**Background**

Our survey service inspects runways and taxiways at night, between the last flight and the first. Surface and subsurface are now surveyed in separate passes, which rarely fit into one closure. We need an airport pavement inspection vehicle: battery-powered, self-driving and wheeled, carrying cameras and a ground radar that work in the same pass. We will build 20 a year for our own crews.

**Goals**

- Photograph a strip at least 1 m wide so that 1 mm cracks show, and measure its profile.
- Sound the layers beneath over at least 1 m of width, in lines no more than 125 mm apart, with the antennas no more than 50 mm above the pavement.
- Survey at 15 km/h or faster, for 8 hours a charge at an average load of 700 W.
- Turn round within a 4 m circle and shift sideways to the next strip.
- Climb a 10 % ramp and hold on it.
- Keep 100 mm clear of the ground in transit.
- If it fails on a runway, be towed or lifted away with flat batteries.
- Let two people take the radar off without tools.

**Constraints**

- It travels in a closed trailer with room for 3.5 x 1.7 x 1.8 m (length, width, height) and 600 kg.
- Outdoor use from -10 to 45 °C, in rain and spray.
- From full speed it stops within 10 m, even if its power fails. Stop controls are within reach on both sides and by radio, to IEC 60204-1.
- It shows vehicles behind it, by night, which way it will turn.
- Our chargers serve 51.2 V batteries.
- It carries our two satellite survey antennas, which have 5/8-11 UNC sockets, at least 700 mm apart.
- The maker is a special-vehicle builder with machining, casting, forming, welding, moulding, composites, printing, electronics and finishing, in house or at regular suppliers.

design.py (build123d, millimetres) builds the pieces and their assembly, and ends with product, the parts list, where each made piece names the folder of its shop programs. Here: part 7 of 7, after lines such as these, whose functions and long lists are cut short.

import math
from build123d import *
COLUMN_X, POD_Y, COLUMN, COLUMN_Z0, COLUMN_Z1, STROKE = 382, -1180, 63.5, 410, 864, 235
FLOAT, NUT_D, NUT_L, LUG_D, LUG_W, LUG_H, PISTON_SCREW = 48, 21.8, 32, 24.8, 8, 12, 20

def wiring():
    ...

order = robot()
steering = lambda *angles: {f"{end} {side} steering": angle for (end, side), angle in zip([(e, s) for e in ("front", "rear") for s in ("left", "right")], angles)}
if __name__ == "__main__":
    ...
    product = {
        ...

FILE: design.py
        # Supply rails
        #   51.2 V, 300 A: two packs in parallel, main fuse, two contactors in series, switched ways of the bus block.
        #     The precharge relay and its 10 ohms bridge the second contactor, whose coil the timer feeds 1 s after the first's: 12 time constants of the drives' 8 mF.
        #     At peak torque and top speed the wheels draw 250 A from it, and the steering 68 A more for a second; the chopper, on a fused way of its own, sends what full packs refuse to the braking resistor.
        #   51.2 V, 50 A, unswitched: its own fuse, bus block; feeds both converters and the gauge, and takes the charge socket.
        #   24 V, 25 A: converter; feeds the controller board, safety relay, radio stop receiver, brake release relay, computers and the lift driver's logic,
        #     and through the first stop relay the lift driver's power stage. All coils take their 24 V from the safety relay's contacts.
        #   12 V, 16 A: converter; feeds the router, GNSS receiver, inertial unit, trigger driver and switch, which passes it on to lidars and cameras;
        #     through the second stop relay, the light outputs of the trigger driver.
        #   The power button switches both converters on and off at their remote inputs.
        # Motors, brakes and encoders
        #   Wheel motor, 30 A and 75 A peak a phase, with its encoder and brake: its wheel servo drive, by the 14 mm hybrid torsion cable in the steering bore,
        #     which is drawn in from below and then takes its plug at the drive's end.
        #   Rear parking brakes, 24 V 1 A: the same drive's brake output, by that cable and the 5 mm hub lead.
        #   Front odometers: controller board, by the hub lead, the hybrid cable and a 5 mm lead from the drive's plug.
        #   Steering motor, 12 A and 35 A peak: its steering servo drive, 6.5 mm lead; its brake and ring encoder: the same drive, 4 mm leads.
        #   Lift motors, 3 A and 8 A peak, with their Hall encoders: lift driver, 6 mm cables along the beam.
        #   The lift driver finds its zero at low current with the pistons on their buffers, and counts Hall pulses from there, also through a stop.
        #     Should it overrun, the nuts meet the screws' end collars 2 mm below working height and it cuts out on current.
        #   CAN runs from the controller board through all nine drives and the packs; its cable carries the eight servo drives' quick-stop and safe-torque-off pairs.
        # Sensors, lamps and stops
        #   Lidars, surround cameras and the head's cameras: network switch. Radar: recording computer, whose cable also brings its 24 V.
        #   GNSS antennas: receiver. Left whip: radio stop receiver. Right whip and rods: router. Inertial unit: navigation computer.
        #   Arrows, beacon and markers, fans, console buttons and display: controller board.
        #     Its supply (JST VH), its 24 V outputs (XH) and its trigger (PH) have plugs of three series, so that no lead fits a socket with another pin-out.
        #   Its distance pulses go to the trigger driver, and from there by their own leads to both head cameras and to the radar's cable.
        #   Laser and survey lamps: the trigger driver, which lights them only while pulses come, so never at standstill.
        #   Stop buttons and key switches: two-channel safety relay, stop category 1 of IEC 60204-1. It resets only when both contactors and both stop relays report open.
        #     The radio stop receiver's contacts lie in series with the buttons, one in each channel; they open at the operator's hand-held button, or when its signal is lost.
        #     At once it drops both stop relays and the quick-stop pair: the laser is dark, the lift stands on its self-locking screws,
        #     and the wheels brake at 100 N m each: from 20 km/h in 1.5 s and 4 m, with 8 kJ for the packs or the resistor.
        #     After 2 s it drops the torque-off pair, both contactors and the precharge relay, and all brakes close at standstill.
        #     If the supply fails at full speed, the brakes alone give 232 N m: 7 m, and 1.6 kJ on each motor's brake.
        #   Recovery: a key switch turned to its third place opens the safety circuit and pulls in the brake release relay, which feeds all ten brakes
        #     through diodes at the drives' plugs, from the converter or from a 24 V battery on the charge socket's auxiliary poles. The robot is then towed by its jack pads.
        "cables": wiring(),
        "order": order,
        "show": [{"move": {"radar lift": FLOAT, "pod float": -FLOAT}, "seconds": 0.15}, {"move": {"radar lift": STROKE}, "seconds": 0.8},
                 {"move": steering(90, 90, 90, 90), "seconds": 0.8}, {"move": steering(-58, 58, 58, -58), "seconds": 0.9},
                 {"move": {**steering(0, 0, 0, 0), "radar lift": FLOAT}, "seconds": 0.9}, {"move": {"radar lift": 0, "pod float": 0}, "seconds": 0.15},
                 {"light": True, "seconds": 0.3}, {"move": {"roll": 600}, "seconds": 1, "steady": True},
                 {"move": {"roll": 800, "front left suspension": 18}, "seconds": 0.35, "steady": True}, {"move": {"roll": 1000, "front left suspension": 0}, "seconds": 0.35, "steady": True},
                 {"move": {"roll": 1500}, "seconds": 0.9, "steady": True}],
        "spec": {"size": [1500, 3100, 1580], "grams": 450000, "volts": 51.2, "watts": 700, "run_hours": 8, "use": "vehicle, outdoor", "celsius": [-10, 45]},
    }
